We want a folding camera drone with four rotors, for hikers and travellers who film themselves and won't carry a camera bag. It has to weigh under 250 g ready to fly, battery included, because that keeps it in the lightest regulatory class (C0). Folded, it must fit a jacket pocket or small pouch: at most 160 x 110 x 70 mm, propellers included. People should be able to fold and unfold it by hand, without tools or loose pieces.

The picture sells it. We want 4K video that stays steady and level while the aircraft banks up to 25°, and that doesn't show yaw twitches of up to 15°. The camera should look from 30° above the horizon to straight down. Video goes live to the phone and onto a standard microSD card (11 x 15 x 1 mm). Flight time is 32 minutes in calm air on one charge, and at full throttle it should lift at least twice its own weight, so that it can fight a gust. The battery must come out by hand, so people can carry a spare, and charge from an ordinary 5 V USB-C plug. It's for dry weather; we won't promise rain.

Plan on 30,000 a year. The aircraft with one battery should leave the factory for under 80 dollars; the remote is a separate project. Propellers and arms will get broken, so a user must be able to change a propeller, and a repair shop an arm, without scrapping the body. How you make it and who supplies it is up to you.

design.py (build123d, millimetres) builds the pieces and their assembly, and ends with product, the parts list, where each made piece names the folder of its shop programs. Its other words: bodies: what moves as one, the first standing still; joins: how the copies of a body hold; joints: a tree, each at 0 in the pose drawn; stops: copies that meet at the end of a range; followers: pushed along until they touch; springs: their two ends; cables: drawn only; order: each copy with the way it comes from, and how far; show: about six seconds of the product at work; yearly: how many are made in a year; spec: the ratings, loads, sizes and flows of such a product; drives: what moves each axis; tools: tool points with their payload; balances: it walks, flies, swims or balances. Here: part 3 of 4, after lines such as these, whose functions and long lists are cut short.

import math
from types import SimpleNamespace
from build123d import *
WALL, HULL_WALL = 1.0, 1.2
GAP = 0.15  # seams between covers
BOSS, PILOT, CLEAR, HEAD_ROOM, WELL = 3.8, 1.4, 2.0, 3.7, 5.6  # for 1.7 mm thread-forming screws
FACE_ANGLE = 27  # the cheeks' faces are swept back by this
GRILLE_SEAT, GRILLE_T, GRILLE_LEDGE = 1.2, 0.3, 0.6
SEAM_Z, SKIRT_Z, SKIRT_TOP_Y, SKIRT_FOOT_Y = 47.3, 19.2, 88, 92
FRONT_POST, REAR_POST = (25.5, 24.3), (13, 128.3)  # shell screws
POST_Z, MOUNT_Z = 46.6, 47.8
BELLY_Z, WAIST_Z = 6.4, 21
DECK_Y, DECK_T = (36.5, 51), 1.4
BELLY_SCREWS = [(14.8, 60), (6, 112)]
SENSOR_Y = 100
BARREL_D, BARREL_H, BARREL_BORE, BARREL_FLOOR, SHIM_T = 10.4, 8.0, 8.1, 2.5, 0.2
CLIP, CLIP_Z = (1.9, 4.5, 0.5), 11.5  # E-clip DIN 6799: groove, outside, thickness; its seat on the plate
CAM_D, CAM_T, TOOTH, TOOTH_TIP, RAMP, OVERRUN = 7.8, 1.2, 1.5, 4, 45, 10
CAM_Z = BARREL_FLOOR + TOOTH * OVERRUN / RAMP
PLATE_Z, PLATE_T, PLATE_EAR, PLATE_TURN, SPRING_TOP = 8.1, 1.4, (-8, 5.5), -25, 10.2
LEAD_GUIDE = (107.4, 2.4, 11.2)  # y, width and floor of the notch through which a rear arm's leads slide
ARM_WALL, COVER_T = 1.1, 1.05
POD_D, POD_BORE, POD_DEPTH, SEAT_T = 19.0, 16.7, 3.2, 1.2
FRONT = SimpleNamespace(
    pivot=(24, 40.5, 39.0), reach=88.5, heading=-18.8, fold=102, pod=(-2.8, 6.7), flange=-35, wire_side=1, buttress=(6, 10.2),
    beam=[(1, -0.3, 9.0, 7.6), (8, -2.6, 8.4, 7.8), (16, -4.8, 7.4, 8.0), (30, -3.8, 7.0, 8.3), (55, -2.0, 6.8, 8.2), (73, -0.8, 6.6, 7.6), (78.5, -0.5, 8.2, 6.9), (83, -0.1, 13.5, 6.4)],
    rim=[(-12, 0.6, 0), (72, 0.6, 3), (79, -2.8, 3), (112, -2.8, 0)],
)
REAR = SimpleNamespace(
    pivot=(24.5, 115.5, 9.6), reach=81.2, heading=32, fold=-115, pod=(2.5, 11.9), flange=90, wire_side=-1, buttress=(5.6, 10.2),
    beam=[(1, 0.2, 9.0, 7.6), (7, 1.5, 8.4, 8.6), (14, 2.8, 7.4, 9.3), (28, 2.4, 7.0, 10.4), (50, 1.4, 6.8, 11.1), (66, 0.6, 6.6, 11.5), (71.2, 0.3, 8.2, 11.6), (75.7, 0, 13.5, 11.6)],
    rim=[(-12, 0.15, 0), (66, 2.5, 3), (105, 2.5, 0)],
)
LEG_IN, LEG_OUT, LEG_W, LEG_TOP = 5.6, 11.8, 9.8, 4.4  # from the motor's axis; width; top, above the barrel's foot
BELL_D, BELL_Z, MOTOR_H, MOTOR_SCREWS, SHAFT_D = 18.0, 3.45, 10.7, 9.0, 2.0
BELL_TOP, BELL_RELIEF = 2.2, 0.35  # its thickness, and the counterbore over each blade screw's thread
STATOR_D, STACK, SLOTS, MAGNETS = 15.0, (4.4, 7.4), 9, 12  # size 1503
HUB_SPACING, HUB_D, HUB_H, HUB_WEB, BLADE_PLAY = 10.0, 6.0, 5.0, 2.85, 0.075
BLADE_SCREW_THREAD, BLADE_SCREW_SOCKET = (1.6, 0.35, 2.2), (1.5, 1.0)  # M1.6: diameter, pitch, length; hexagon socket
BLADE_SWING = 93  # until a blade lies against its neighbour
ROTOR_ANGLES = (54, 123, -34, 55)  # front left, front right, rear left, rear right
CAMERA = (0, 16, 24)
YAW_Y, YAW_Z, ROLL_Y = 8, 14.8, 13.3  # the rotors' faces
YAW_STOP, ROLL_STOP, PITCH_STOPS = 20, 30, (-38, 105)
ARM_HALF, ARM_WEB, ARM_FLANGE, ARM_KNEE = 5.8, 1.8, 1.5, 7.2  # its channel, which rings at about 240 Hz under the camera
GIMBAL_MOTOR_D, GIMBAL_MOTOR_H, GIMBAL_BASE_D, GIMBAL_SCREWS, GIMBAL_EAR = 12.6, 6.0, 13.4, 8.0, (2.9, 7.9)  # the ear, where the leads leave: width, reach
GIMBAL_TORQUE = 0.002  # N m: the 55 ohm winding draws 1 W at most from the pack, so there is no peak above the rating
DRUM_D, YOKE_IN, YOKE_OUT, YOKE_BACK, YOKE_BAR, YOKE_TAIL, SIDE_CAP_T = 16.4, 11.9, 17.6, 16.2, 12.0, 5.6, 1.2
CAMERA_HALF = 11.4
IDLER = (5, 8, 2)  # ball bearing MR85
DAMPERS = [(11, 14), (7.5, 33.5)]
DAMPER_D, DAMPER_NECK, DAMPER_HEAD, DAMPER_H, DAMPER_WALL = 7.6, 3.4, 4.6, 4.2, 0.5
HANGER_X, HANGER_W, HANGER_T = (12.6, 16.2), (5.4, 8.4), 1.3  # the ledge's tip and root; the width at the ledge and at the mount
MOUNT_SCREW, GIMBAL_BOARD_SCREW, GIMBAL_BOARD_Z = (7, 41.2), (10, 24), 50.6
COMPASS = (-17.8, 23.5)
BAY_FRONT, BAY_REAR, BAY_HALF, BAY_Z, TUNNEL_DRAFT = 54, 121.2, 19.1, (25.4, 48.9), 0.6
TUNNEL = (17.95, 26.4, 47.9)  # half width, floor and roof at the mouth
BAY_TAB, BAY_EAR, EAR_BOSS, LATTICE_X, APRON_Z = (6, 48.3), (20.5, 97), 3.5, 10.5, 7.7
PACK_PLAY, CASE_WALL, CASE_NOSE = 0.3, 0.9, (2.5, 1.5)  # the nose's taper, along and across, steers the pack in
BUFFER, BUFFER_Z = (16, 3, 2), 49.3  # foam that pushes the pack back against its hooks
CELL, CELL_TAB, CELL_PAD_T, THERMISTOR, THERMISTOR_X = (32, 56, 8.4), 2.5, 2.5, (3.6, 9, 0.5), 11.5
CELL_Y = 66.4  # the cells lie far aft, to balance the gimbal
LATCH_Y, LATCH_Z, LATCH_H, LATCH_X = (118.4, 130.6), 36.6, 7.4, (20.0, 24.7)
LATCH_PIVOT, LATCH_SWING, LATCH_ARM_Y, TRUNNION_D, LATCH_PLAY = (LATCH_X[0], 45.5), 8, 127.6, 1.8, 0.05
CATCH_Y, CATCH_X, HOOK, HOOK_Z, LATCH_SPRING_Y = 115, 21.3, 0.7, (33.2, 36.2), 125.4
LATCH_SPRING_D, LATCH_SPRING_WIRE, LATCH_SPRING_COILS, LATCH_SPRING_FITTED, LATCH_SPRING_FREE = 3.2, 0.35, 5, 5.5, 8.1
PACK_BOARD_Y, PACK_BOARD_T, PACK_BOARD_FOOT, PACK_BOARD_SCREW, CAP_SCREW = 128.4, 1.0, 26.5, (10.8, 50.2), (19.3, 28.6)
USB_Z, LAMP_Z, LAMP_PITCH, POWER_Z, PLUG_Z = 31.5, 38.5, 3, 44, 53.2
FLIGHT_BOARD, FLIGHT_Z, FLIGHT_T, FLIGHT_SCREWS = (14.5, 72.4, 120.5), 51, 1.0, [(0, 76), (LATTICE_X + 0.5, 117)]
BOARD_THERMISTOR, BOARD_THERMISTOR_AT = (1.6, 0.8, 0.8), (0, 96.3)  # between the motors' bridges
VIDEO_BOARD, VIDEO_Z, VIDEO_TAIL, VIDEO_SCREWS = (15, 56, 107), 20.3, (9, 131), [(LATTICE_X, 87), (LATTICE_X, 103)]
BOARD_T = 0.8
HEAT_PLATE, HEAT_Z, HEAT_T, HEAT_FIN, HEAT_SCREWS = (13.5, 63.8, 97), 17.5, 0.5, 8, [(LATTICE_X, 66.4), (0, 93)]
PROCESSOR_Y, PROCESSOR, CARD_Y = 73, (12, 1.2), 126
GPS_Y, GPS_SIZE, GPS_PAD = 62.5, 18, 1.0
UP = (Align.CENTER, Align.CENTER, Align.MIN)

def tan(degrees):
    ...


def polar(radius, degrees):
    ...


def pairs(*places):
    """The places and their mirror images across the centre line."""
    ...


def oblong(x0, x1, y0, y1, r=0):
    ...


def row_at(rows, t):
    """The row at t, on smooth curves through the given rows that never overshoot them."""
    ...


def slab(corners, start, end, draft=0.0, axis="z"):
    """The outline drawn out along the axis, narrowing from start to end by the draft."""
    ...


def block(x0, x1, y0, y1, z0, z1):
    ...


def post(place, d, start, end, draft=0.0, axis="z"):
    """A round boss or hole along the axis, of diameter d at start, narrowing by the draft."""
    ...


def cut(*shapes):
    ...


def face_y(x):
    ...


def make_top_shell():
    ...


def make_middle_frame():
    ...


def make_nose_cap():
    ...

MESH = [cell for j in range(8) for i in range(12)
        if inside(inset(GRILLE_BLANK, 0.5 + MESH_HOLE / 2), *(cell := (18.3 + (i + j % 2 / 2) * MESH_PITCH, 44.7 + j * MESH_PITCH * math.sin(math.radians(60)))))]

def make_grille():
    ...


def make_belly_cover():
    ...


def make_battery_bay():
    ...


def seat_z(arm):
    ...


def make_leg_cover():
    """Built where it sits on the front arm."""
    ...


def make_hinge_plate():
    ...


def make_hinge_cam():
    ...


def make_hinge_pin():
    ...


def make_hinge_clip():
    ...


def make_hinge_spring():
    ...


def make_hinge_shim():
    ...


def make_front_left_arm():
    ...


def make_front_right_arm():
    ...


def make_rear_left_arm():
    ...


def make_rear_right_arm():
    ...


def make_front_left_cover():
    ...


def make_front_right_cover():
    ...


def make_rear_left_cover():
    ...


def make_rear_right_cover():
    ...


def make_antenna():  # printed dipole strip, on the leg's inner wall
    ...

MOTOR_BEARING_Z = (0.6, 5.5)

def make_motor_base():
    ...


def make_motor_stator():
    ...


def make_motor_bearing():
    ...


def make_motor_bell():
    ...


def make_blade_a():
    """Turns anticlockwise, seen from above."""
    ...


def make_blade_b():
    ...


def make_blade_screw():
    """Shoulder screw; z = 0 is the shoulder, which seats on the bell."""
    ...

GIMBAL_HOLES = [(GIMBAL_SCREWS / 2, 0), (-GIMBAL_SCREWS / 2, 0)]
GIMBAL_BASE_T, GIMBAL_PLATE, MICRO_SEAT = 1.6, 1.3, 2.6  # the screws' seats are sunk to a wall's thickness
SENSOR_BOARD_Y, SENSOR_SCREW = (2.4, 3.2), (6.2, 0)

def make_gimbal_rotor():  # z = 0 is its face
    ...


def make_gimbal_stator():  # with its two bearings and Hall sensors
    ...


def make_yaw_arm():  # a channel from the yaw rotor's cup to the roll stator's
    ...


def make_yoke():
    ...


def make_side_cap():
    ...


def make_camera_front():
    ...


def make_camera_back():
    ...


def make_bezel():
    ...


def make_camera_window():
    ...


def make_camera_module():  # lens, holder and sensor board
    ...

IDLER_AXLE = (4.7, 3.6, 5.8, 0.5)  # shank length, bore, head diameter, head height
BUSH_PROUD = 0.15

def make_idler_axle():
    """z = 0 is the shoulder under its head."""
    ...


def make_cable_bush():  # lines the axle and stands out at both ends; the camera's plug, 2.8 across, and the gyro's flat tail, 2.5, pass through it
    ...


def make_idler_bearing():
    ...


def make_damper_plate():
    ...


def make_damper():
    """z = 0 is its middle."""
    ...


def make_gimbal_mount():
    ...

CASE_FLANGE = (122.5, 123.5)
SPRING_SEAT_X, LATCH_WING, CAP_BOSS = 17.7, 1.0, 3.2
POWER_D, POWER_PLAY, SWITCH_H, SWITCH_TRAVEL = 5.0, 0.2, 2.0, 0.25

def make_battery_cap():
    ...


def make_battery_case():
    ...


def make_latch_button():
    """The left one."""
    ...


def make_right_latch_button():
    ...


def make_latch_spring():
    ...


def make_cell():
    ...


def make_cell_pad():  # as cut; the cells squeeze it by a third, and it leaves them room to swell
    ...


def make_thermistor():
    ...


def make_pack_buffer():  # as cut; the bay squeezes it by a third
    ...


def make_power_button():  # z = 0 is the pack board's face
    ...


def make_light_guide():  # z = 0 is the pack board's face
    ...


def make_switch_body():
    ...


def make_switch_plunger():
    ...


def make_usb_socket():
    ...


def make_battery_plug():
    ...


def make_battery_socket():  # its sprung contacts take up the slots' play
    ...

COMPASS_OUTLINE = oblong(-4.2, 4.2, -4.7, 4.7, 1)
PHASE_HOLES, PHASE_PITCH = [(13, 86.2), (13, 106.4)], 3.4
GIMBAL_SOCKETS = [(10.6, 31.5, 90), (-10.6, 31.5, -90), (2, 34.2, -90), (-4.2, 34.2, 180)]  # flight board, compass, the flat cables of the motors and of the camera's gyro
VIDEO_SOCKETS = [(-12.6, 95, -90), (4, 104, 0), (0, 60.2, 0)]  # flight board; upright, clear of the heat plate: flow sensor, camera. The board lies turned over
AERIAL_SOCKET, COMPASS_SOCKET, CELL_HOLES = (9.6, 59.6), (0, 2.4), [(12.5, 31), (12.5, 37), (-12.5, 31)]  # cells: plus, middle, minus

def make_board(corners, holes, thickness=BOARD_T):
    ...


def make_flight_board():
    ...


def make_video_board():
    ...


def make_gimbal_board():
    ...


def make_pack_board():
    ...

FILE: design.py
def make_compass_board():
    return make_board(COMPASS_OUTLINE, [])


def make_board_thermistor():
    with BuildPart() as chip:
        Box(*BOARD_THERMISTOR, align=UP)
    return chip.part


def make_processor():
    with BuildPart() as chip:
        Box(PROCESSOR[0], PROCESSOR[0], PROCESSOR[1], align=UP)
    return chip.part


def make_thermal_pad():  # as sold; the processor squeezes it by a quarter
    with BuildPart() as pad:
        Box(PROCESSOR[0] - 1, PROCESSOR[0] - 1, 1.5, align=UP)
    return pad.part

def make_heat_plate():
    half, front, rear = HEAT_PLATE
    with BuildPart() as plate:
        with BuildSketch(Plane.XZ.offset(-front)):
            with Locations((0, HEAT_T)):
                RectangleRounded(2 * half, 30, 2 * HEAT_T, align=(Align.CENTER, Align.MAX))
            with Locations((0, 0)):
                RectangleRounded(2 * (half - HEAT_T), 30, HEAT_T, align=(Align.CENTER, Align.MAX), mode=Mode.SUBTRACT)
            with Locations((0, -HEAT_FIN)):
                Rectangle(40, 40, align=(Align.CENTER, Align.MAX), mode=Mode.SUBTRACT)
        extrude(amount=front - rear)
        cut(*(post(p, CLEAR, 0, HEAT_T) for p in pairs(*HEAT_SCREWS)))
    return plate.part


def make_card_socket():
    with BuildPart() as socket:
        Box(13.6, 13.5, 1.5, align=UP)
        cut(block(-5.6, 5.6, -5.8, 7, 0.25, 1.3))  # for a microSD card, 11 x 1
    return socket.part


GPS_PAD_OUTLINE = oblong(-8, 8, -7, 7, 1.5)


def make_satellite_pad():
    with BuildPart() as pad:
        add(slab(GPS_PAD_OUTLINE, 0, GPS_PAD))
    return pad.part


def make_gps_module():
    with BuildPart() as module:
        add([slab(oblong(-h, h, -h, h, r), z0, z1) for h, r, z0, z1 in ((GPS_SIZE / 2 - 1, 0.5, 0, 1.6), (GPS_SIZE / 2, 1, 1.6, 2.4), (GPS_SIZE / 2 - 0.2, 2, 2.4, 5.9))])
        add(slab(oblong(-6.5, 6.5, -6.5, 6.5, 1), 5.9, 6))  # shield, board, ceramic patch and its electrode
    return module.part


def make_flow_sensor():
    with BuildPart() as sensor:
        add([slab(oblong(-8.5, 8.5, -4.5, 4.5, 1), 2.6, 3.4), slab(oblong(-7, 0, -3.5, 3.5, 0.5), 0, 2.6), post((-3.5, 0), 5.2, 0, -0.8), block(2.6, 5.4, -2.4, 2.4, 0.6, 2.6)])
    return sensor.part


# ================================================================ screws; z = 0 bears on the work
def make_screw(d, length, head, height, point=0.0):
    with BuildPart() as screw:
        with BuildSketch(Plane.XZ):
            tip = [(0.15, -length), (d / 2, -length + point)] if point else [(d / 2 - 0.2, -length), (d / 2, -length + 0.2)]
            Polygon((0, -length), *tip, (d / 2, 0), (head / 2, 0), (head / 2, 0.55 * height), (0.34 * head, height), (0, height), align=None)
        revolve(axis=Axis.Z)
        with BuildSketch(Plane.XY.offset(height)):
            Rectangle(0.55 * head, 0.13 * head)
            Rectangle(0.13 * head, 0.55 * head)
        extrude(amount=-0.6 * height, mode=Mode.SUBTRACT)
    return screw.part


def make_tapping_screw(d, length):
    return make_screw(d, length, 1.9 * d, 0.83 * d, 0.8 * d)


# ================================================================ places
def hinge_at(arm, side):
    x, y, z = arm.pivot
    return Location((side * x, y, z), (0, 0, 90 - side * (90 - PLATE_TURN)))


def arm_at(arm, side):
    """For the handed pieces."""
    x, y, z = arm.pivot
    return Location((side * x, y, z), (0, 0, side * arm.heading))


def along_arm(arm, side):
    """For the pieces that both sides share: x runs from the pivot to the motor."""
    return arm_at(arm, side) * Rot(0, 0, 90 - side * 90)


def motor_at(arm, side):
    return along_arm(arm, side) * Pos(arm.reach, 0, seat_z(arm))


CORNERS = [(FRONT, 1), (FRONT, -1), (REAR, 1), (REAR, -1)]
CORNER_NAMES = ["front left", "front right", "rear left", "rear right"]
ROTORS = [Location(motor_at(*corner).position, (0, 0, angle)) for corner, angle in zip(CORNERS, ROTOR_ANGLES)]
HUBS = [[rotor * Rot(0, 0, turn) * Pos(HUB_SPACING / 2, 0, MOTOR_H) for turn in (0, 180)] for rotor in ROTORS]
FLIP = Rot(180, 0, 0)
GRILLES = [Location((0, face_y(0) + GRILLE_SEAT, 0), (0, 0, turn)) * Rot(90, 0, 0) * Pos(0, 0, lift) for turn, lift in ((FACE_ANGLE, 0), (180 - FACE_ANGLE, -GRILLE_T))]
GIMBAL = Pos(*CAMERA)
GIMBAL_MOTORS = [  # yaw, roll, pitch
    GIMBAL * Pos(0, YAW_Y, YAW_Z),
    GIMBAL * Location(Plane((0, ROLL_Y, 0), x_dir=(1, 0, 0), z_dir=(0, 1, 0))),
    GIMBAL * Location(Plane((CAMERA_HALF, 0, 0), x_dir=(0, 0, -1), z_dir=(1, 0, 0))),
]
PACK_BOARD = Location(Plane((0, PACK_BOARD_Y, 0), x_dir=(-1, 0, 0), z_dir=(0, 1, 0)))
PACK_FACE = PACK_BOARD * Pos(0, 0, PACK_BOARD_T)
CELL_Z = sum(TUNNEL[1:]) / 2
CELL_SPREAD = (TUNNEL[2] - TUNNEL[1] - CELL[2]) / 2 - PACK_PLAY - CASE_WALL - (BAY_REAR - CELL_Y) * tan(TUNNEL_DRAFT)
CELLS = [Location((0, CELL_Y, CELL_Z + side * CELL_SPREAD), (side * TUNNEL_DRAFT, 0, 0)) for side in (-1, 1)]  # on the case's drafted floor and roof

if __name__ == "__main__":
    plate, cam, pin, clip, spring, shim = make_hinge_plate(), make_hinge_cam(), make_hinge_pin(), make_hinge_clip(), make_hinge_spring(), make_hinge_shim()
    base, stator, bearing, bell = make_motor_base(), make_motor_stator(), make_motor_bearing(), make_motor_bell()
    blade_a, blade_b, blade_screw = make_blade_a(), make_blade_b(), make_blade_screw()
    grille, leg_cover, antenna, side_cap, damper = make_grille(), make_leg_cover(), make_antenna(), make_side_cap(), make_damper()
    gimbal_rotor, gimbal_stator = make_gimbal_rotor(), make_gimbal_stator()
    latch_spring, cell = make_latch_spring(), make_cell()
    screw, long_screw, small_screw, pack_screw = (make_tapping_screw(*size) for size in ((1.7, 5), (1.7, 7), (1.4, 4), (1.4, 5)))
    motor_screw, gimbal_screw = make_screw(1.6, 4, 3.2, 1.3), make_screw(1.4, 2.5, 2.3, 0.7)
    assembly = Compound(children=[
        Location() * make_middle_frame(),  # Middle frame-1
        Location() * make_top_shell(),  # Top shell-1
        Location() * make_nose_cap(),  # Nose cap-1
        *[place * grille for place in GRILLES],  # Grille
        Location() * make_belly_cover(),  # Belly cover-1
        Location() * make_battery_bay(),  # Battery bay-1
        arm_at(FRONT, 1) * make_front_left_arm(),  # Front left arm-1
        arm_at(FRONT, -1) * make_front_right_arm(),  # Front right arm-1
        arm_at(REAR, 1) * make_rear_left_arm(),  # Rear left arm-1
        arm_at(REAR, -1) * make_rear_right_arm(),  # Rear right arm-1
        arm_at(FRONT, 1) * make_front_left_cover(),  # Front left cover-1
        arm_at(FRONT, -1) * make_front_right_cover(),  # Front right cover-1
        arm_at(REAR, 1) * make_rear_left_cover(),  # Rear left cover-1
        arm_at(REAR, -1) * make_rear_right_cover(),  # Rear right cover-1
        *[along_arm(FRONT, side) * leg_cover for side in (1, -1)],  # Leg cover
        *[along_arm(FRONT, side) * antenna for side in (1, -1)],  # Antenna
        *[hinge_at(*c) * Pos(0, 0, -SHIM_T) * shim for c in CORNERS],  # Hinge shim
        *[hinge_at(*c) * pin for c in CORNERS],  # Hinge pin
        *[Location(hinge_at(arm, side).position, (0, 0, 90 - side * 90)) * Pos(0, 0, CLIP_Z) * clip for arm, side in CORNERS],  # Hinge clip
        *[hinge_at(*c) * cam for c in CORNERS],  # Hinge cam
        *[hinge_at(*c) * Pos(0, 0, CAM_Z + CAM_T) * spring for c in CORNERS],  # Hinge spring
        *[hinge_at(*c) * plate for c in CORNERS],  # Hinge plate
        *[hinge_at(*c) * Pos(PLATE_EAR[0], side * PLATE_EAR[1], PLATE_Z + PLATE_T) * screw for c in CORNERS for side in (1, -1)],  # Hinge screw
        *[motor_at(*c) * base for c in CORNERS],  # Motor base
        *[motor_at(*c) * stator for c in CORNERS],  # Motor stator
        *[motor_at(*c) * Pos(0, 0, z) * bearing for c in CORNERS for z in MOTOR_BEARING_Z],  # Motor bearing
        *[rotor * bell for rotor in ROTORS],  # Motor bell
        *[motor_at(*c) * Pos(0, side * MOTOR_SCREWS / 2, -SEAT_T - 1.2) * FLIP * motor_screw for c in CORNERS for side in (1, -1)],  # Motor screw
        *[hub * Pos(0, 0, BLADE_PLAY) * blade_a for hub in HUBS[1] + HUBS[2]],  # Blade A
        *[hub * Pos(0, 0, BLADE_PLAY) * blade_b for hub in HUBS[0] + HUBS[3]],  # Blade B
        *[hub * blade_screw for hubs in HUBS for hub in hubs],  # Blade screw
        Location() * make_gimbal_mount(),  # Gimbal mount-1
        *[Pos(*p, MOUNT_Z - DAMPER_H / 2) * damper for p in pairs(*DAMPERS)],  # Damper
        GIMBAL * make_damper_plate(),  # Damper plate-1
        *[place * gimbal_stator for place in GIMBAL_MOTORS],  # Gimbal stator
        *[place * gimbal_rotor for place in GIMBAL_MOTORS],  # Gimbal rotor
        *[place * Pos(*p, GIMBAL_MOTOR_H + WALL) * gimbal_screw for place in GIMBAL_MOTORS[:2] for p in GIMBAL_HOLES],  # Stator screw
        *[place * Pos(*p, -WALL) * FLIP * gimbal_screw for place in GIMBAL_MOTORS[:2] for p in GIMBAL_HOLES],  # Rotor screw
        GIMBAL * make_yaw_arm(),  # Yaw arm-1
        GIMBAL * make_yoke(),  # Yoke-1
        *[GIMBAL * Rot(0, turn, 0) * side_cap for turn in (0, 180)],  # Side cap
        GIMBAL * Location((-YOKE_IN - 1, 0, 0), (0, -90, 0)) * make_idler_bearing(),  # Idler bearing-1
        GIMBAL * Location((-YOKE_IN - 1 - IDLER[2], 0, 0), (0, -90, 0)) * make_idler_axle(),  # Idler axle-1
        GIMBAL * Location((IDLER_AXLE[0] + BUSH_PROUD - YOKE_IN - 1 - IDLER[2], 0, 0), (0, -90, 0)) * make_cable_bush(),  # Cable bush-1
        GIMBAL * make_camera_front(),  # Camera front-1
        GIMBAL * make_camera_back(),  # Camera back-1
        GIMBAL * make_bezel(),  # Bezel-1
        GIMBAL * make_camera_window(),  # Camera window-1
        GIMBAL * make_camera_module(),  # Camera module-1
        *[GIMBAL * Location((x, SENSOR_BOARD_Y[0], z), (90, 0, 0)) * small_screw for x, z in pairs(SENSOR_SCREW)],  # Sensor screw
        Pos(0, 0, GIMBAL_BOARD_Z) * make_gimbal_board(),  # Gimbal board-1
        *[Pos(*p, GIMBAL_BOARD_Z + BOARD_T) * screw for p in pairs(GIMBAL_BOARD_SCREW)],  # Gimbal board screw
        *[Pos(*p, MOUNT_Z + WALL) * screw for p in pairs(MOUNT_SCREW)],  # Mount screw
        Pos(*COMPASS, MOUNT_Z + WALL) * make_compass_board(),  # Compass board-1
        Pos(0, 0, FLIGHT_Z) * make_flight_board(),  # Flight board-1
        Location() * make_battery_plug(),  # Battery plug-1
        Pos(*BOARD_THERMISTOR_AT, FLIGHT_Z + FLIGHT_T) * make_board_thermistor(),  # Board thermistor-1
        *[Pos(*p, FLIGHT_Z + FLIGHT_T) * small_screw for p in pairs(*FLIGHT_SCREWS)],  # Flight board screw
        Pos(0, GPS_Y, BAY_Z[1]) * make_satellite_pad(),  # Satellite pad-1
        Pos(0, GPS_Y, BAY_Z[1] + GPS_PAD) * make_gps_module(),  # Satellite module-1
        Location((0, 0, VIDEO_Z + BOARD_T), (0, 180, 0)) * make_video_board(),  # Video board-1
        Location((0, PROCESSOR_Y, VIDEO_Z), (0, 180, 0)) * make_processor(),  # Video processor-1
        Location((0, CARD_Y, VIDEO_Z), (0, 180, 0)) * make_card_socket(),  # Card socket-1
        *[Pos(*p, VIDEO_Z) * FLIP * screw for p in pairs(*VIDEO_SCREWS)],  # Video board screw
        Pos(0, PROCESSOR_Y, HEAT_Z + HEAT_T) * make_thermal_pad(),  # Thermal pad-1
        Pos(0, 0, HEAT_Z) * make_heat_plate(),  # Heat plate-1
        *[Pos(*p, HEAT_Z) * FLIP * screw for p in pairs(*HEAT_SCREWS)],  # Heat plate screw
        *[Pos(*p, z) * screw for place, z in ((BAY_TAB, BAY_Z[1]), (BAY_EAR, BAY_Z[0] + 1.2)) for p in pairs(place)],  # Bay screw
        Pos(0, SENSOR_Y, BELLY_Z) * make_flow_sensor(),  # Flow sensor-1
        *[Pos(*p, BELLY_Z - WALL) * FLIP * screw for p in pairs(*BELLY_SCREWS)],  # Belly screw
        *[Pos(*p, POST_Z - 1.3) * FLIP * long_screw for p in pairs(FRONT_POST)],  # Front shell screw
        *[Pos(*p, SKIRT_Z - GAP - 1.3) * FLIP * screw for p in pairs(REAR_POST)],  # Rear shell screw
        Location() * make_battery_case(),  # Battery case-1
        Location() * make_battery_cap(),  # Battery cap-1
        *[place * cell for place in CELLS],  # Cell
        Pos(0, CELL_Y + CELL[1] / 2, CELL_Z - CELL_PAD_T / 2) * make_cell_pad(),  # Cell pad-1
        PACK_BOARD * make_pack_board(),  # Pack board-1
        *[PACK_BOARD * Pos(*p, -WALL) * FLIP * pack_screw for p in pairs(PACK_BOARD_SCREW)],  # Pack board screw
        *[Location((x, CASE_FLANGE[0], z), (90, 0, 0)) * pack_screw for x, z in pairs(CAP_SCREW)],  # Cap screw
        Location((0, CASE_FLANGE[0], BUFFER_Z), (90, 0, 0)) * make_pack_buffer(),  # Pack buffer-1
        CELLS[0] * Pos(THERMISTOR_X, CELL[1] - THERMISTOR[1], CELL[2] / 2) * make_thermistor(),  # Thermistor-1
        Location() * make_battery_socket(),  # Battery socket-1
        PACK_FACE * Pos(0, USB_Z, 0) * make_usb_socket(),  # Charging socket-1
        PACK_FACE * Pos(0, POWER_Z, 0) * make_switch_body(),  # Power switch-1
        PACK_FACE * Pos(0, POWER_Z, 0) * make_switch_plunger(),  # Switch plunger-1
        PACK_FACE * Pos(0, POWER_Z, 0) * make_power_button(),  # Power button-1
        PACK_FACE * Pos(0, LAMP_Z, 0) * make_light_guide(),  # Light guide-1
        Location() * make_latch_button(),  # Latch button-1
        Location() * make_right_latch_button(),  # Right latch button-1
        *[Location((x, LATCH_SPRING_Y, LATCH_Z), (0, math.copysign(90, x), 0)) * latch_spring for (x,) in pairs((SPRING_SEAT_X,))],  # Latch spring
    ])


# ================================================================ product
GREY, BLACK, CHARCOAL = "#bfc1c3 plastic", "#1c1c1e plastic", "#36373a plastic"
MOTOR = "brushless outrunner motor 1503, 2400 KV, 7.6 V 38 W"
GIMBAL_MOTOR = "brushless gimbal motor 1003 with Hall sensors, 7.6 V 1 W"
SWITCH = "tactile switch 4.5 x 4.5 x 2, surface mount, 1.6 N"


def made(name, material, finish):
    return {name: {"folder": name.lower().replace(" ", "_"), "material": material, "finish": finish}}


def tapped(d, pitch, places, start, end):
    return [{"male": False, "d": d, "pitch": pitch, "from": [*p, start], "to": [*p, end]} for p in places]


def copies(name, *numbers):
    return [f"{name}-{n}" for n in numbers or (1,)]


def point(place, *local):
    return [round(v, 3) for v in (place * Pos(*local)).position]


TAPPING = {"bought": "TAPPING 1.7x5", "finish": "blackened steel"}
MICRO_SCREW = {"bought": "pan head micro screw M1.4 x 2.5, cross recess", "material": "steel", "finish": "blackened steel", "grams": 0.04,
               "threads": [{"male": True, "d": 1.4, "pitch": 0.3, "from": [0, 0, 0], "to": [0, 0, -2.5]}]}
pieces = {}
for name in ("Middle frame", "Top shell", "Nose cap", "Belly cover", "Leg cover", "Battery case", "Battery cap", "Power button",
             *(f"{corner.capitalize()} {part}" for corner in CORNER_NAMES for part in ("arm", "cover"))):
    pieces |= made(name, "PC-ABS", GREY)
for name, material, finish in (
    ("Battery bay", "PC-ABS", BLACK), ("Grille", "aluminium 5052-H32", "black anodised"), ("Blade A", "PA6", "#2b2c2f plastic"), ("Blade B", "PA6", "#2b2c2f plastic"),
    ("Hinge plate", "PA6-GF30", CHARCOAL), ("Hinge cam", "acetal (POM)", "white plastic"), ("Hinge pin", "bolt steel 23MnB4", "nickel"), ("Hinge spring", "spring steel", "steel"),
    ("Blade screw", "bolt steel 23MnB4", "blackened steel"), ("Gimbal mount", "PA6-GF30", BLACK), ("Damper plate", "PA6-GF30", BLACK), ("Damper", "silicone", "dark grey rubber"),
    ("Yaw arm", "PA6-GF30", BLACK), ("Yoke", "PC-ABS", CHARCOAL), ("Side cap", "PC-ABS", CHARCOAL), ("Camera front", "PC-ABS", BLACK), ("Camera back", "PC-ABS", BLACK),
    ("Bezel", "PC-ABS", "#4d4e50 plastic"), ("Idler axle", "aluminium 6061-T6", "aluminium"), ("Heat plate", "aluminium 5052-H32", "aluminium"), ("Satellite pad", "foam", "black foam"), ("Cell pad", "foam", "black foam"),
    ("Pack buffer", "foam", "black foam"), ("Latch button", "acetal (POM)", GREY), ("Right latch button", "acetal (POM)", GREY), ("Latch spring", "spring steel", "steel"), ("Light guide", "PC", "clear"),
    *((f"{kind} board", "FR4", "green") for kind in ("Flight", "Video", "Gimbal", "Pack", "Compass")),
):
    pieces |= made(name, material, finish)
pieces["Blade screw"]["threads"] = [{"male": True, "d": BLADE_SCREW_THREAD[0], "pitch": BLADE_SCREW_THREAD[1], "from": [0, 0, 0], "to": [0, 0, -BLADE_SCREW_THREAD[2]]}]
pieces |= {
    "Motor base": {"bought": MOTOR, "material": "aluminium 7075", "finish": "black anodised", "grams": 0.9, "threads": tapped(1.6, 0.35, [(0, MOTOR_SCREWS / 2), (0, -MOTOR_SCREWS / 2)], 0, 1.8)},
    "Motor stator": {"bought": MOTOR, "material": "copper on silicon steel", "finish": "copper", "grams": 3.4},
    "Motor bearing": {"bought": MOTOR, "material": "bearing steel", "finish": "steel", "grams": 0.2},
    "Motor bell": {"bought": MOTOR, "material": "aluminium and steel", "finish": "aluminium", "grams": 3.8, "threads": tapped(*BLADE_SCREW_THREAD[:2], pairs((HUB_SPACING / 2, 0)), MOTOR_H - BELL_RELIEF, MOTOR_H - BELL_TOP)},
    "Gimbal stator": {"bought": GIMBAL_MOTOR, "material": "aluminium and copper", "finish": "black anodised", "grams": 1.6, "threads": tapped(1.4, 0.3, GIMBAL_HOLES, GIMBAL_MOTOR_H, GIMBAL_MOTOR_H - GIMBAL_BASE_T)},
    "Gimbal rotor": {"bought": GIMBAL_MOTOR, "material": "aluminium and steel", "finish": "black anodised", "grams": 1.5, "threads": tapped(1.4, 0.3, GIMBAL_HOLES, 0, 1.6)},
    "Idler bearing": {"bought": "miniature ball bearing MR85, 5 x 8 x 2", "material": "bearing steel", "finish": "steel", "grams": 0.3},
    "Cable bush": {"bought": "soft PVC sleeve 3 x 0.25 wall, cut to 5.5", "material": "PVC", "finish": "black plastic", "grams": 0.02},
    "Hinge shim": {"bought": "PTFE shim washer 3 x 10 x 0.2", "material": "PTFE", "finish": "white plastic", "grams": 0.03},
    "Camera module": {"bought": "camera module 1/3 inch 4K, f/2.4 lens, with inertial chip, 3.3 V 0.5 W, with 20-way micro-coax lead and 4-way flat lead", "material": "plastic and glass", "finish": "black plastic", "grams": 2.2},
    "Camera window": {"bought": "coated cover glass 7 x 0.5", "material": "glass", "finish": "#45407a glass", "grams": 0.05},
    "Antenna": {"bought": "printed dipole antenna 2.4 and 5 GHz, with coax", "material": "FR4", "finish": "black plastic", "grams": 0.3},
    "Satellite module": {"bought": "GNSS receiver module 18 x 18 x 6 with ceramic patch, 3.3 V 0.1 W", "material": "ceramic and FR4", "finish": "#d9c8a5 plastic", "grams": 4.9},
    "Flow sensor": {"bought": "optical flow and time-of-flight sensor module, 3.3 V 0.1 W", "material": "FR4 and plastic", "finish": "black plastic", "grams": 0.8},
    "Video processor": {"bought": "4K video processor, ball grid 12 x 12, with its memory, 1.7 W", "material": "epoxy and silicon", "finish": "black plastic", "grams": 0.4},
    "Thermal pad": {"bought": "thermal gap pad 11 x 11 x 1.5", "material": "silicone", "finish": "#7fa6c9 rubber", "grams": 0.3},
    "Card socket": {"bought": "microSD card socket, surface mount", "material": "stainless steel", "finish": "steel", "grams": 0.5},
    "Battery plug": {"bought": "battery blade connector, plug, 5 pins at 2.5, 25 A, through-hole legs", "material": "nylon and gilded brass", "finish": "black plastic", "grams": 0.7},
    "Battery socket": {"bought": "battery blade connector, socket, 5 pins at 2.5, 25 A, through-hole legs, 0.5 lead-in", "material": "nylon and gilded bronze", "finish": "black plastic", "grams": 0.7},
    "Charging socket": {"bought": "USB-C receptacle, upright, 5 V 2 A", "material": "stainless steel", "finish": "steel", "grams": 0.6},
    "Power switch": {"bought": SWITCH, "material": "nylon and steel", "finish": "steel", "grams": 0.08},
    "Switch plunger": {"bought": SWITCH, "material": "nylon", "finish": "black plastic", "grams": 0.01},
    "Cell": {"bought": "lithium polymer pouch cell 843256, 3.8 V 2000 mAh, 10 C", "material": "lithium polymer", "finish": "aluminium", "grams": 32},
    "Thermistor": {"bought": "NTC film thermistor 103JT, 10 k, with leads", "material": "PET", "finish": "#c98a2b plastic", "grams": 0.04},
    "Board thermistor": {"bought": "NTC chip thermistor 0603, 10 k, surface mount", "material": "ceramic", "finish": "black plastic", "grams": 0.01},
    "Hinge clip": {"bought": "DIN6799 1.9", "finish": "blackened steel"},
    "Motor screw": {"bought": "ISO7045 M1.6x4", "finish": "blackened steel"},
    "Stator screw": MICRO_SCREW,
    "Rotor screw": MICRO_SCREW,
    "Sensor screw": TAPPING | {"bought": "TAPPING 1.4x4"},
    "Front shell screw": TAPPING | {"bought": "TAPPING 1.7x7"},
    "Flight board screw": TAPPING | {"bought": "TAPPING 1.4x4"},
    **{f"{use} screw": TAPPING for use in ("Hinge", "Mount", "Gimbal board", "Video board", "Heat plate", "Bay", "Belly", "Rear shell")},
    **{f"{use} screw": TAPPING | {"bought": "TAPPING 1.4x5"} for use in ("Pack board", "Cap")},
}

bodies, joints, stops, followers, springs, drives, joins, order = {"frame": ["Middle frame-1"]}, [], [], [], [], [], [], [{"put": ["Middle frame-1"]}]
Z, X, Y = [0, 0, 1], [1, 0, 0], [0, 1, 0]
DOWN, AHEAD, RIGHT = [0, 0, -1], [0, -1, 0], [-1, 0, 0]
BLADES = [copies("Blade B", 1, 2), copies("Blade A", 1, 2), copies("Blade A", 3, 4), copies("Blade B", 3, 4)]


def put(what, way=Z, travel=20):
    return {"put": what, "from": list(way), "travel": travel}


def stowed(k):
    """The rotor turned so that, once its arm is folded, both blades lie side by side along the body."""
    (arm, side), name = CORNERS[k], CORNER_NAMES[k]
    turn = (-side * arm.fold - ROTOR_ANGLES[k] + 90) % 180 - 90
    hub = (ROTOR_ANGLES[k] + turn + side * arm.fold) % 360
    way = 1 if (round(hub) == 180) == (arm is FRONT) else -1
    first, second = (BLADE_SWING, 90) if (round(hub) == 180) == (side < 0) else (90, BLADE_SWING)  # the outer blade closes on the inner
    return {f"{name} rotor": turn, f"{name} blade 1": way * first, f"{name} blade 2": -way * second}


for k, ((arm, side), name) in enumerate(zip(CORNERS, CORNER_NAMES)):
    n, two, hinge = k + 1, (2 * k + 1, 2 * k + 2), hinge_at(arm, side)
    shell, cover, plate_copy, cam_copy = f"{name.capitalize()} arm-1", f"{name.capitalize()} cover-1", f"Hinge plate-{n}", f"Hinge cam-{n}"
    motor = [f"Motor base-{n}", f"Motor stator-{n}", *copies("Motor bearing", *two)]
    leg = [f"Antenna-{n}", f"Leg cover-{n}"] if arm is FRONT else []
    bodies[f"{name} arm"] = [shell, cover, *motor, *copies("Motor screw", *two), *leg]
    bodies[f"{name} cam"] = [cam_copy]
    bodies[f"{name} bell"] = [f"Motor bell-{n}", *copies("Blade screw", *two)]
    first = stowed(k) | (stowed(k + 2) | {f"{CORNER_NAMES[k + 2]} fold": abs(REAR.fold)} if arm is FRONT else {})
    joints += [
        {"name": f"{name} fold", "type": "hinge", "on": "frame", "moves": f"{name} arm", "at": point(hinge, 0, 0, 4), "axis": [0, 0, math.copysign(1, side * arm.fold)],
         "range": [0, abs(arm.fold)], "after": first, "holds_by": [cam_copy, shell], "lifted": arm is FRONT},  # the front arms carry the legs
        {"name": f"{name} detent", "type": "slide", "on": "frame", "moves": f"{name} cam", "at": point(hinge, 0, 0, CAM_Z), "axis": Z, "range": [0, round(BARREL_FLOOR + TOOTH - CAM_Z, 2)]},
        {"name": f"{name} rotor", "type": "hinge", "on": f"{name} arm", "moves": f"{name} bell", "at": point(ROTORS[k], 0, 0, 4), "axis": Z},
    ]
    for b in (0, 1):
        bodies[f"{name} blade {b + 1}"] = [BLADES[k][b]]
        joints.append({"name": f"{name} blade {b + 1}", "type": "hinge", "on": f"{name} bell", "moves": f"{name} blade {b + 1}", "at": point(HUBS[k][b], 0, 0, 1.5), "axis": Z,
                       "range": [-BLADE_SWING, BLADE_SWING], "holds_by": "load"})
    stops += [{"joint": f"{name} fold", "at": end, "between": [shell, stop]} for end, stop in ((0, "Middle frame-1"), (abs(arm.fold), plate_copy))]
    followers.append({"joint": f"{name} detent", "between": [cam_copy, shell], "toward": -1})
    springs.append({"copy": f"Hinge spring-{n}", "from": [f"{name} cam", point(hinge, 0, 0, CAM_Z + CAM_T)], "to": ["frame", point(hinge, 0, 0, SPRING_TOP)]})
    # 2400 KV is 4 mN m an ampere: 3 A continuous, 5 A (38 W) peak. The blades hover at 5,800 rpm; at the bridge's limit of 5 A they turn 9,400 and lift 1.6 N
    drives.append({"joint": f"{name} rotor", "by": [f"Motor stator-{n}", f"Motor bell-{n}"], "rated": 0.012, "peak": 0.02, "speed": 56400, "brake": False})
    joins += [[part, shell, "glue"] for part in (cover, *leg)]  # the arm with its motor and leads is the spare part
    joins += [[screw_copy, f"Motor bell-{n}", "glue"] for screw_copy in copies("Blade screw", *two)]  # thread lock that a hand key undoes, as on the motor and gimbal screws
    outward = [b - a for a, b in zip(point(along_arm(arm, side), 0, 0, 0), point(along_arm(arm, side), 1, 0, 0))]
    order += [
        {"group": f"{name} arm", "steps": [{"put": [shell]}, put([*motor, f"Motor bell-{n}"]), *(put([part], outward, 10) for part in leg), put([cover], DOWN, 50), put(copies("Motor screw", *two), DOWN, 15)]},
        put([f"Hinge pin-{n}"], DOWN, 50), put([f"Hinge shim-{n}"], Z, 50), put([f"@{name} arm"], Z, 70), put([cam_copy]), put([f"Hinge spring-{n}"]), put([plate_copy]),
        put(copies("Hinge screw", *two)), put([f"Hinge clip-{n}"], [side, 0, 0], 12),
    ]

bodies |= {
    "yaw arm": ["Yaw arm-1", "Gimbal rotor-1", "Gimbal stator-2", *copies("Rotor screw", 1, 2), *copies("Stator screw", 3, 4)],
    "yoke": ["Yoke-1", "Gimbal rotor-2", "Gimbal stator-3", "Idler bearing-1", *copies("Side cap", 1, 2), *copies("Rotor screw", 3, 4)],
    "camera": ["Camera front-1", "Camera back-1", "Bezel-1", "Camera window-1", "Camera module-1", "Gimbal rotor-3", "Idler axle-1", "Cable bush-1", *copies("Sensor screw", 1, 2)],
    "battery": ["Battery case-1", "Battery cap-1", "Pack board-1", "Battery socket-1", "Charging socket-1", "Power switch-1", "Light guide-1",
                *copies("Cell", 1, 2), "Cell pad-1", "Thermistor-1", "Pack buffer-1", *copies("Pack board screw", 1, 2), *copies("Cap screw", 1, 2), *copies("Latch spring", 1, 2)],
    "left latch": ["Latch button-1"],
    "right latch": ["Right latch button-1"],
    "power button": ["Power button-1"],
    "plunger": ["Switch plunger-1"],
}
for n, (name, on, moves, axis, span, meeting) in enumerate((
    ("yaw", "frame", "yaw arm", Z, (-YAW_STOP, YAW_STOP), [["Yaw arm-1", "Damper plate-1"]] * 2),
    ("roll", "yaw arm", "yoke", Y, (-ROLL_STOP, ROLL_STOP), [["Yoke-1", "Yaw arm-1"]] * 2),
    ("pitch", "yoke", "camera", X, PITCH_STOPS, [["Camera back-1", "Yoke-1"], ["Camera front-1", "Yoke-1"]]),
), 1):
    joints.append({"name": f"gimbal {name}", "type": "hinge", "on": on, "moves": moves, "at": point(GIMBAL_MOTORS[n - 1], 0, 0, 3), "axis": axis, "range": list(span)})
    stops += [{"joint": f"gimbal {name}", "at": at, "between": between} for at, between in zip(span, meeting)]
    drives.append({"joint": f"gimbal {name}", "by": [f"Gimbal stator-{n}", f"Gimbal rotor-{n}"], "rated": GIMBAL_TORQUE, "peak": GIMBAL_TORQUE, "speed": 100, "brake": False})
for n, (name, side) in enumerate((("left latch", 1), ("right latch", -1)), 1):
    joints.append({"name": name, "type": "hinge", "on": "battery", "moves": name, "at": [side * LATCH_PIVOT[0], LATCH_SPRING_Y, LATCH_PIVOT[1]], "axis": [0, side, 0], "range": [0, LATCH_SWING]})
    stops += [{"joint": name, "at": at, "between": [*bodies[name], other]} for at, other in ((0, "Battery cap-1"), (LATCH_SWING, "Battery case-1"))]
    springs.append({"copy": f"Latch spring-{n}", "from": ["battery", [side * SPRING_SEAT_X, LATCH_SPRING_Y, LATCH_Z]], "to": [name, [side * (SPRING_SEAT_X + LATCH_SPRING_FITTED), LATCH_SPRING_Y, LATCH_Z]]})
joints += [
    {"name": "battery slide", "type": "slide", "on": "frame", "moves": "battery", "at": [0, BAY_REAR, LATCH_Z], "axis": Y, "range": [0, 70], "comes_out": True,
     "after": {"left latch": LATCH_SWING, "right latch": LATCH_SWING}, "holds_by": ["Latch button-1", "Top shell-1"]},
    {"name": "power button", "type": "slide", "on": "battery", "moves": "power button", "at": point(PACK_FACE, 0, POWER_Z, SWITCH_H), "axis": AHEAD, "range": [0, POWER_PLAY + SWITCH_TRAVEL], "holds_by": "hand"},
    {"name": "switch", "type": "slide", "on": "battery", "moves": "plunger", "at": point(PACK_FACE, 0, POWER_Z, 1), "axis": AHEAD, "range": [0, SWITCH_TRAVEL], "holds_by": ["Switch plunger-1", "Power switch-1"]},
]
followers.append({"joint": "switch", "between": ["Switch plunger-1", "Power button-1"], "toward": -1})

joins += [
    *([part, onto, "glue"] for part, onto in (
        ("Grille-1", "Nose cap-1"), ("Grille-2", "Nose cap-1"), ("Camera front-1", "Camera back-1"), ("Bezel-1", "Camera front-1"), ("Camera window-1", "Bezel-1"),
        ("Gimbal rotor-3", "Camera front-1"), ("Idler axle-1", "Camera front-1"), ("Cable bush-1", "Idler axle-1"), ("Gimbal stator-3", "Yoke-1"), ("Idler bearing-1", "Yoke-1"), ("Side cap-1", "Yoke-1"), ("Side cap-2", "Yoke-1"),
        ("Compass board-1", "Gimbal mount-1"), ("Satellite pad-1", "Battery bay-1"), ("Satellite module-1", "Satellite pad-1"), ("Flow sensor-1", "Belly cover-1"),
        ("Thermal pad-1", "Heat plate-1"), ("Cell-1", "Battery case-1"), ("Cell-2", "Battery case-1"), ("Cell pad-1", "Cell-1"), ("Thermistor-1", "Cell-1"),
        ("Pack buffer-1", "Battery case-1"), ("Light guide-1", "Battery cap-1"))),
    *([part, board, "solder"] for part, board in (
        ("Battery plug-1", "Flight board-1"), ("Board thermistor-1", "Flight board-1"), ("Video processor-1", "Video board-1"), ("Card socket-1", "Video board-1"),
        ("Battery socket-1", "Pack board-1"), ("Charging socket-1", "Pack board-1"), ("Power switch-1", "Pack board-1"))),
    *([f"Damper-{n}", holder, "snap"] for n in (1, 2, 3, 4) for holder in ("Gimbal mount-1", "Damper plate-1")),
]
order += [
    {"group": "video board", "steps": [{"put": ["Video board-1"]}, put(["Video processor-1", "Card socket-1"], DOWN)]},
    {"group": "flight board", "steps": [{"put": ["Flight board-1"]}, put(["Battery plug-1", "Board thermistor-1"])]},
    {"group": "core", "steps": [
        {"put": ["Battery bay-1"]}, put(["@video board"], DOWN), put(copies("Video board screw", 1, 2, 3, 4), DOWN), put(["Thermal pad-1"], DOWN), put(["Heat plate-1"], DOWN),
        put(copies("Heat plate screw", 1, 2, 3), DOWN), put(["@flight board"]), put(copies("Flight board screw", 1, 2, 3)), put(["Satellite pad-1"]), put(["Satellite module-1"])]},
    put(["@core"], Z, 60), put(copies("Bay screw", 1, 2, 3, 4), Z, 40),
    {"group": "lens", "steps": [{"put": ["Bezel-1"]}, put(["Camera window-1"], Y)]},
    {"group": "camera", "steps": [{"put": ["Camera back-1"]}, put(["Camera module-1"], AHEAD), put(copies("Sensor screw", 1, 2), AHEAD), put(["Camera front-1"], AHEAD), put(["@lens"], AHEAD)]},
    {"group": "gimbal", "steps": [
        {"put": ["Yaw arm-1"]}, put(["Gimbal stator-1", "Gimbal rotor-1"]), put(copies("Rotor screw", 1, 2), DOWN, 30),
        put(["Gimbal stator-2", "Gimbal rotor-2"], AHEAD, 30), put(copies("Stator screw", 3, 4), Y), put(["Yoke-1"], AHEAD, 40), put(copies("Rotor screw", 3, 4), AHEAD, 30),
        put(["@camera"], AHEAD, 40), put(["Gimbal stator-3", "Gimbal rotor-3"], X), put(["Idler bearing-1"], RIGHT), put(["Idler axle-1"], RIGHT), put(["Cable bush-1"], RIGHT), put(["Side cap-1"], X), put(["Side cap-2"], RIGHT),
        put(["Damper plate-1"]), put(copies("Stator screw", 1, 2)), put(copies("Damper", 1, 2, 3, 4)),
        {"put": ["Gimbal mount-1"], "path": [[0, HANGER_W[0], 0], [0, 0, 20]]},  # its hangers slide under the wings from behind
        put(["Gimbal board-1"]), put(copies("Gimbal board screw", 1, 2)), put(["Compass board-1"])]},
    put(["@gimbal"], AHEAD, 60), put(copies("Mount screw", 1, 2)),
    {"group": "nose", "steps": [{"put": ["Nose cap-1"]}, put(copies("Grille", 1, 2), AHEAD)]},
    put(["@nose"], AHEAD, 40), {"put": ["Top shell-1"], "path": [[0, 0, 10], [0, 6, 0], [0, 0, 40]]}, put([*copies("Front shell screw", 1, 2), *copies("Rear shell screw", 1, 2)], DOWN, 50),
    {"group": "belly", "steps": [{"put": ["Belly cover-1"]}, put(["Flow sensor-1"])]},
    put(["@belly"], DOWN), put(copies("Belly screw", 1, 2, 3, 4), DOWN),
    put([blade for pair in BLADES for blade in pair]), put(copies("Blade screw", *range(1, 9))),
]
order = [*(step for step in order if "group" in step), {"group": "aircraft", "steps": [step for step in order if "put" in step]}]
order += [
    {"group": "pack board", "steps": [{"put": ["Pack board-1"]}, put(["Battery socket-1"], AHEAD), put(["Charging socket-1"], Y), put(["Power switch-1", "Switch plunger-1"], Y)]},
    {"group": "cells", "steps": [{"put": ["Cell-1"]}, put(["Cell pad-1", "Thermistor-1"]), put(["Cell-2"])]},
    *({"group": name, "steps": [{"put": bodies[name]}, put([f"Latch spring-{n}"], way)]} for n, name, way in ((1, "left latch", RIGHT), (2, "right latch", X))),
    # The cells' leads come up through the board, and are soldered on its open side before the cap goes on
    {"group": "pack", "steps": [{"put": ["Battery case-1"]}, put(["Pack buffer-1"], AHEAD, 70), put(["@cells"], Y, 80), put(["@pack board"], Y), put(["@left latch"], Y, 30), put(["@right latch"], Y, 30)]},
    {"put": ["Battery cap-1"]}, put(["Light guide-1", "Power button-1"], AHEAD), put(["@pack"], AHEAD, 30), put([*copies("Pack board screw", 1, 2), *copies("Cap screw", 1, 2)], AHEAD, 70),
    put(["@aircraft"], AHEAD, 90) | {"aside": {"Latch button-1": [-HOOK - 0.3, 0, 0], "Right latch button-1": [HOOK + 0.3, 0, 0]}},
]

SPIN = dict(zip((f"{name} rotor" for name in CORNER_NAMES), (-1, 1, 1, -1)))  # diagonal rotors turn the same way
STOWED = {joint: value for k in range(4) for joint, value in stowed(k).items()}


def spun(turns):
    return {joint: way * 360 * turns for joint, way in SPIN.items()}


# AWG 26 leads in FEP and the aerials' coax; four-way ribbons; the gimbal's flat cables; the camera's 20 micro-coax
WIRE_D, WIRE_PITCH, RIBBON_T, FLEX_T, BUNDLE_D = 0.8, 0.9, 0.6, 0.3, 1.3
LANES = [(-0.5, -0.5), (-0.5, 0.5), (0.5, 0.5), (0.5, -0.5)]  # across and up in an arm, in pitches: three phases and the coax
BOARD_TOP, RISER_X, LOOP_R = FLIGHT_Z + FLIGHT_T, 20.5, 3.2
SOCKET_MOUTH, SOCKET_Z = 2.1, 0.8  # from a socket's middle, and from its board


def run(body, *way, place=Location()):
    """Points of a cable on one body, each with its direction."""
    return [(body, point(place, *at), point(Location((0, 0, 0), place.orientation), *Vector(toward).normalized())) for at, toward in way]


def cable(d, finish, way, side=1):
    return {"d": d, "finish": finish, "through": [[body, [side * x, y, z], [side * u, v, w]] for body, (x, y, z), (u, v, w) in way]}


# An arm's leads are glued in its notch only. They wrap the barrel, and as the arm folds 11 to 16 mm of them slide through a guide into a free loop inside the body
def down_arm(arm, name, a, b):
    """Along the channel in lane a, b, and out by the notch beside the hinge."""
    s, floor = arm.wire_side, arm.rim[0][1]
    middle = lambda x: row_at(arm.beam, x)[0] + s * a
    lane = lambda x, z: ((x, middle(x), z + b), (-1, middle(x - 0.5) - middle(x + 0.5), 0))
    turn = middle(8) - s * (a - 3.1)
    return run(f"{name} arm", lane(arm.reach - 21, seat_z(arm) / 2 + floor + 1.4), lane(40, 4), lane(20, 3), ((12.1, turn - s * (3.5 - a), 2.75 + b), (-1, s * 0.15, 0)), ((8.35 + a, turn, 2.65 + b), (0, s, 0)),
               place=arm_at(arm, 1))


def front_guide(name, a, b):
    """Round the barrel, and between it and the hinge plate's rear boss."""
    x, y, z = FRONT.pivot
    return (run(f"{name} arm", ((*polar(8 + a, 20), 2.6 + b), (*polar(1, 124), 0)), place=arm_at(FRONT, 1))
            + run("frame", ((x - 4.5 - a / 2, y + 4.7 + 0.85 * a, z + 2.55 + b), (*polar(1, 216), 0))))


def phase_wire(arm, name, k):
    a, b = (WIRE_PITCH * v for v in LANES[k])
    x, y, seat, across = arm.reach - 6.4, arm.wire_side * (k - 1.2) * WIRE_PITCH, seat_z(arm), (k - 1) * WIRE_PITCH
    way = run(f"{name} arm", ((x, y, seat + STACK[0] - 0.9), DOWN), ((x, y, seat - 0.1), DOWN), ((x - 2.7, y, seat - 2.8), RIGHT), place=arm_at(arm, 1)) + down_arm(arm, name, a, b)
    hole_x, hole_y = PHASE_HOLES[arm is REAR]
    hole_y += (k - 1) * PHASE_PITCH
    if arm is FRONT:  # up between the hinge plate and the gimbal mount, round the loop under the top shell, and back beside the satellite module
        y, loop, high = 44.6, BOARD_TOP + 2 + across, BOARD_TOP + 3.7 + across
        return way + front_guide(name, a, b) + run(
            "frame", ((12.2 + across, y + a, 46.9), Z), ((8, y, loop), RIGHT), ((8 - LOOP_R, y + LOOP_R, loop), Y), ((8, y + 2 * LOOP_R, loop), X), ((hole_x, 56, high), Y),
            ((hole_x, hole_y - 2.7, high), Y), ((hole_x, hole_y, high - 2.7), DOWN), ((hole_x, hole_y, BOARD_TOP), DOWN))
    y, z = LEAD_GUIDE[0], REAR.pivot[2] + 2.65 + b  # through the rib, round the loop over the belly, and up beside the battery bay
    return way + run("frame", ((19.5, y - a, z), RIGHT), ((13.7, y - a, z), RIGHT), ((13.7 - LOOP_R + a, y - LOOP_R, z), AHEAD), ((13.7, y - 2 * LOOP_R + a, z), X),
                     ((RISER_X - 0.7, y - 2 * LOOP_R - 0.3 + across, 20), Z), ((RISER_X, hole_y, 43.5), Z), ((16.9, hole_y, FLIGHT_Z), (-0.65, 0, 0.76)), ((hole_x, hole_y, BOARD_TOP + WIRE_D / 2), (-1, 0, -0.2)))


def coax(name):
    """From the antenna to the video board; its loop lies against the bay's front."""
    a, b = (WIRE_PITCH * v for v in LANES[3])
    x, y, (socket_x, socket_y), slot = FRONT.reach + LEG_IN + ARM_WALL + 1.1, DECK_Y[1] + 1.4, AERIAL_SOCKET, 9
    way = run(f"{name} arm", ((x, 0, -6), Z), ((x, 0, -2.2), Z), ((x - 2.7, 0, 0.5), RIGHT), ((FRONT.reach - 7, 1, -0.4), RIGHT), place=arm_at(FRONT, 1)) + down_arm(FRONT, name, a, b)
    return way + front_guide(name, a, b) + run(
        "frame", ((13.4, 48.4, 40.6), Y), ((13, y, 37), DOWN), ((slot, y, 33), RIGHT), ((slot - LOOP_R, y, 33 - LOOP_R), DOWN), ((slot, y, VIDEO_Z + 1.7), DOWN),
        ((slot, y + 2.7, VIDEO_Z - 1), Y), ((socket_x, socket_y - 1.3, VIDEO_Z - 1), Y))


def mouth(socket, z, side):
    return side * (abs(socket[0]) + SOCKET_MOUTH), socket[1], z


FLIGHT_LEVEL, GIMBAL_LEVEL, VIDEO_LEVEL = BOARD_TOP + SOCKET_Z, GIMBAL_BOARD_Z + BOARD_T + SOCKET_Z, VIDEO_Z - SOCKET_Z
YAW_ARM_BACK = ROLL_Y + GIMBAL_MOTOR_H + ARM_WEB + 0.4
TAB_Y, TAB_Z = CELL_Y + CELL[1], [point(place, 0, CELL[1], 0)[2] for place in CELLS]
FLOW_X, FLOW_Y = -VIDEO_SOCKETS[1][0], VIDEO_SOCKETS[1][1]


def stator_ear(k, body, across):
    return run(body, ((across, GIMBAL_EAR[1], GIMBAL_MOTOR_H - GIMBAL_BASE_T / 2), AHEAD), place=GIMBAL_MOTORS[k])


def through_mount(socket, x, across=0.0):
    """From a socket of the gimbal board, down through the slot in the mount."""
    return run("frame", ((socket[0] + across, socket[1] + SOCKET_MOUTH, GIMBAL_LEVEL - 0.3), Y), ((x + across, 39.5, MOUNT_Z + WALL), DOWN))


def down_yaw_arm(x):
    """In a slack bow to the yaw arm, and taped down its back."""
    return run("frame", ((x, 35.4, 42.5), (0, -0.6, -0.8))) + run("yaw arm", ((x, YAW_ARM_BACK - 2, 11.4), (0, 0.6, -0.8)), ((x, YAW_ARM_BACK, 6.5), DOWN), place=GIMBAL)


def through_yoke(side, z):
    """In a slack bow to the pocket in the yoke's back, and forward under its side cap."""
    return run("yoke", ((side * 9, YAW_ARM_BACK + 2.5, z), (side, 0, 0)), ((side * 13.8, YOKE_BACK + 1, z), AHEAD), ((side * 13.9, 14, z), AHEAD), ((side * 16.6, 9.5, z), AHEAD), place=GIMBAL)


def gimbal_leads(across):
    """One strand of each of the flat cable's three branches: to the yaw, roll and pitch motor."""
    socket = GIMBAL_SOCKETS[2]
    yaw, roll, pitch = (through_mount((socket[0] + k, socket[1]), socket[0] + k - 1, across) for k in (-1, 0, 1))
    under = run("yaw arm", ((across, YAW_ARM_BACK, 0.9 - GIMBAL_EAR[1]), DOWN), ((across, YAW_ARM_BACK - 1.5, -GIMBAL_EAR[1] - 1.3), AHEAD), place=GIMBAL)
    return (yaw + stator_ear(0, "frame", across),
            roll + down_yaw_arm(socket[0] - 1 + across) + under + stator_ear(1, "yaw arm", across),
            pitch + down_yaw_arm(socket[0] + across) + through_yoke(1, across) + stator_ear(2, "yoke", -across))


def into_camera(z):
    """Round into the idler's bush."""
    return run("yoke", ((-16.9, 3.5, z), AHEAD), ((-12.9, -0.5, z), X), place=GIMBAL) + run("camera", ((-4.3, 0, z), X), place=GIMBAL)


def thermistor_lead(across, hole):
    start = point(CELLS[0], THERMISTOR_X + across, CELL[1] - THERMISTOR[1] / 2, (CELL[2] + THERMISTOR[2]) / 2)
    return [(start, Y), ((start[0], TAB_Y + 0.5, start[2]), Y), ((-hole[0], PACK_BOARD_Y, hole[1]), Y)]
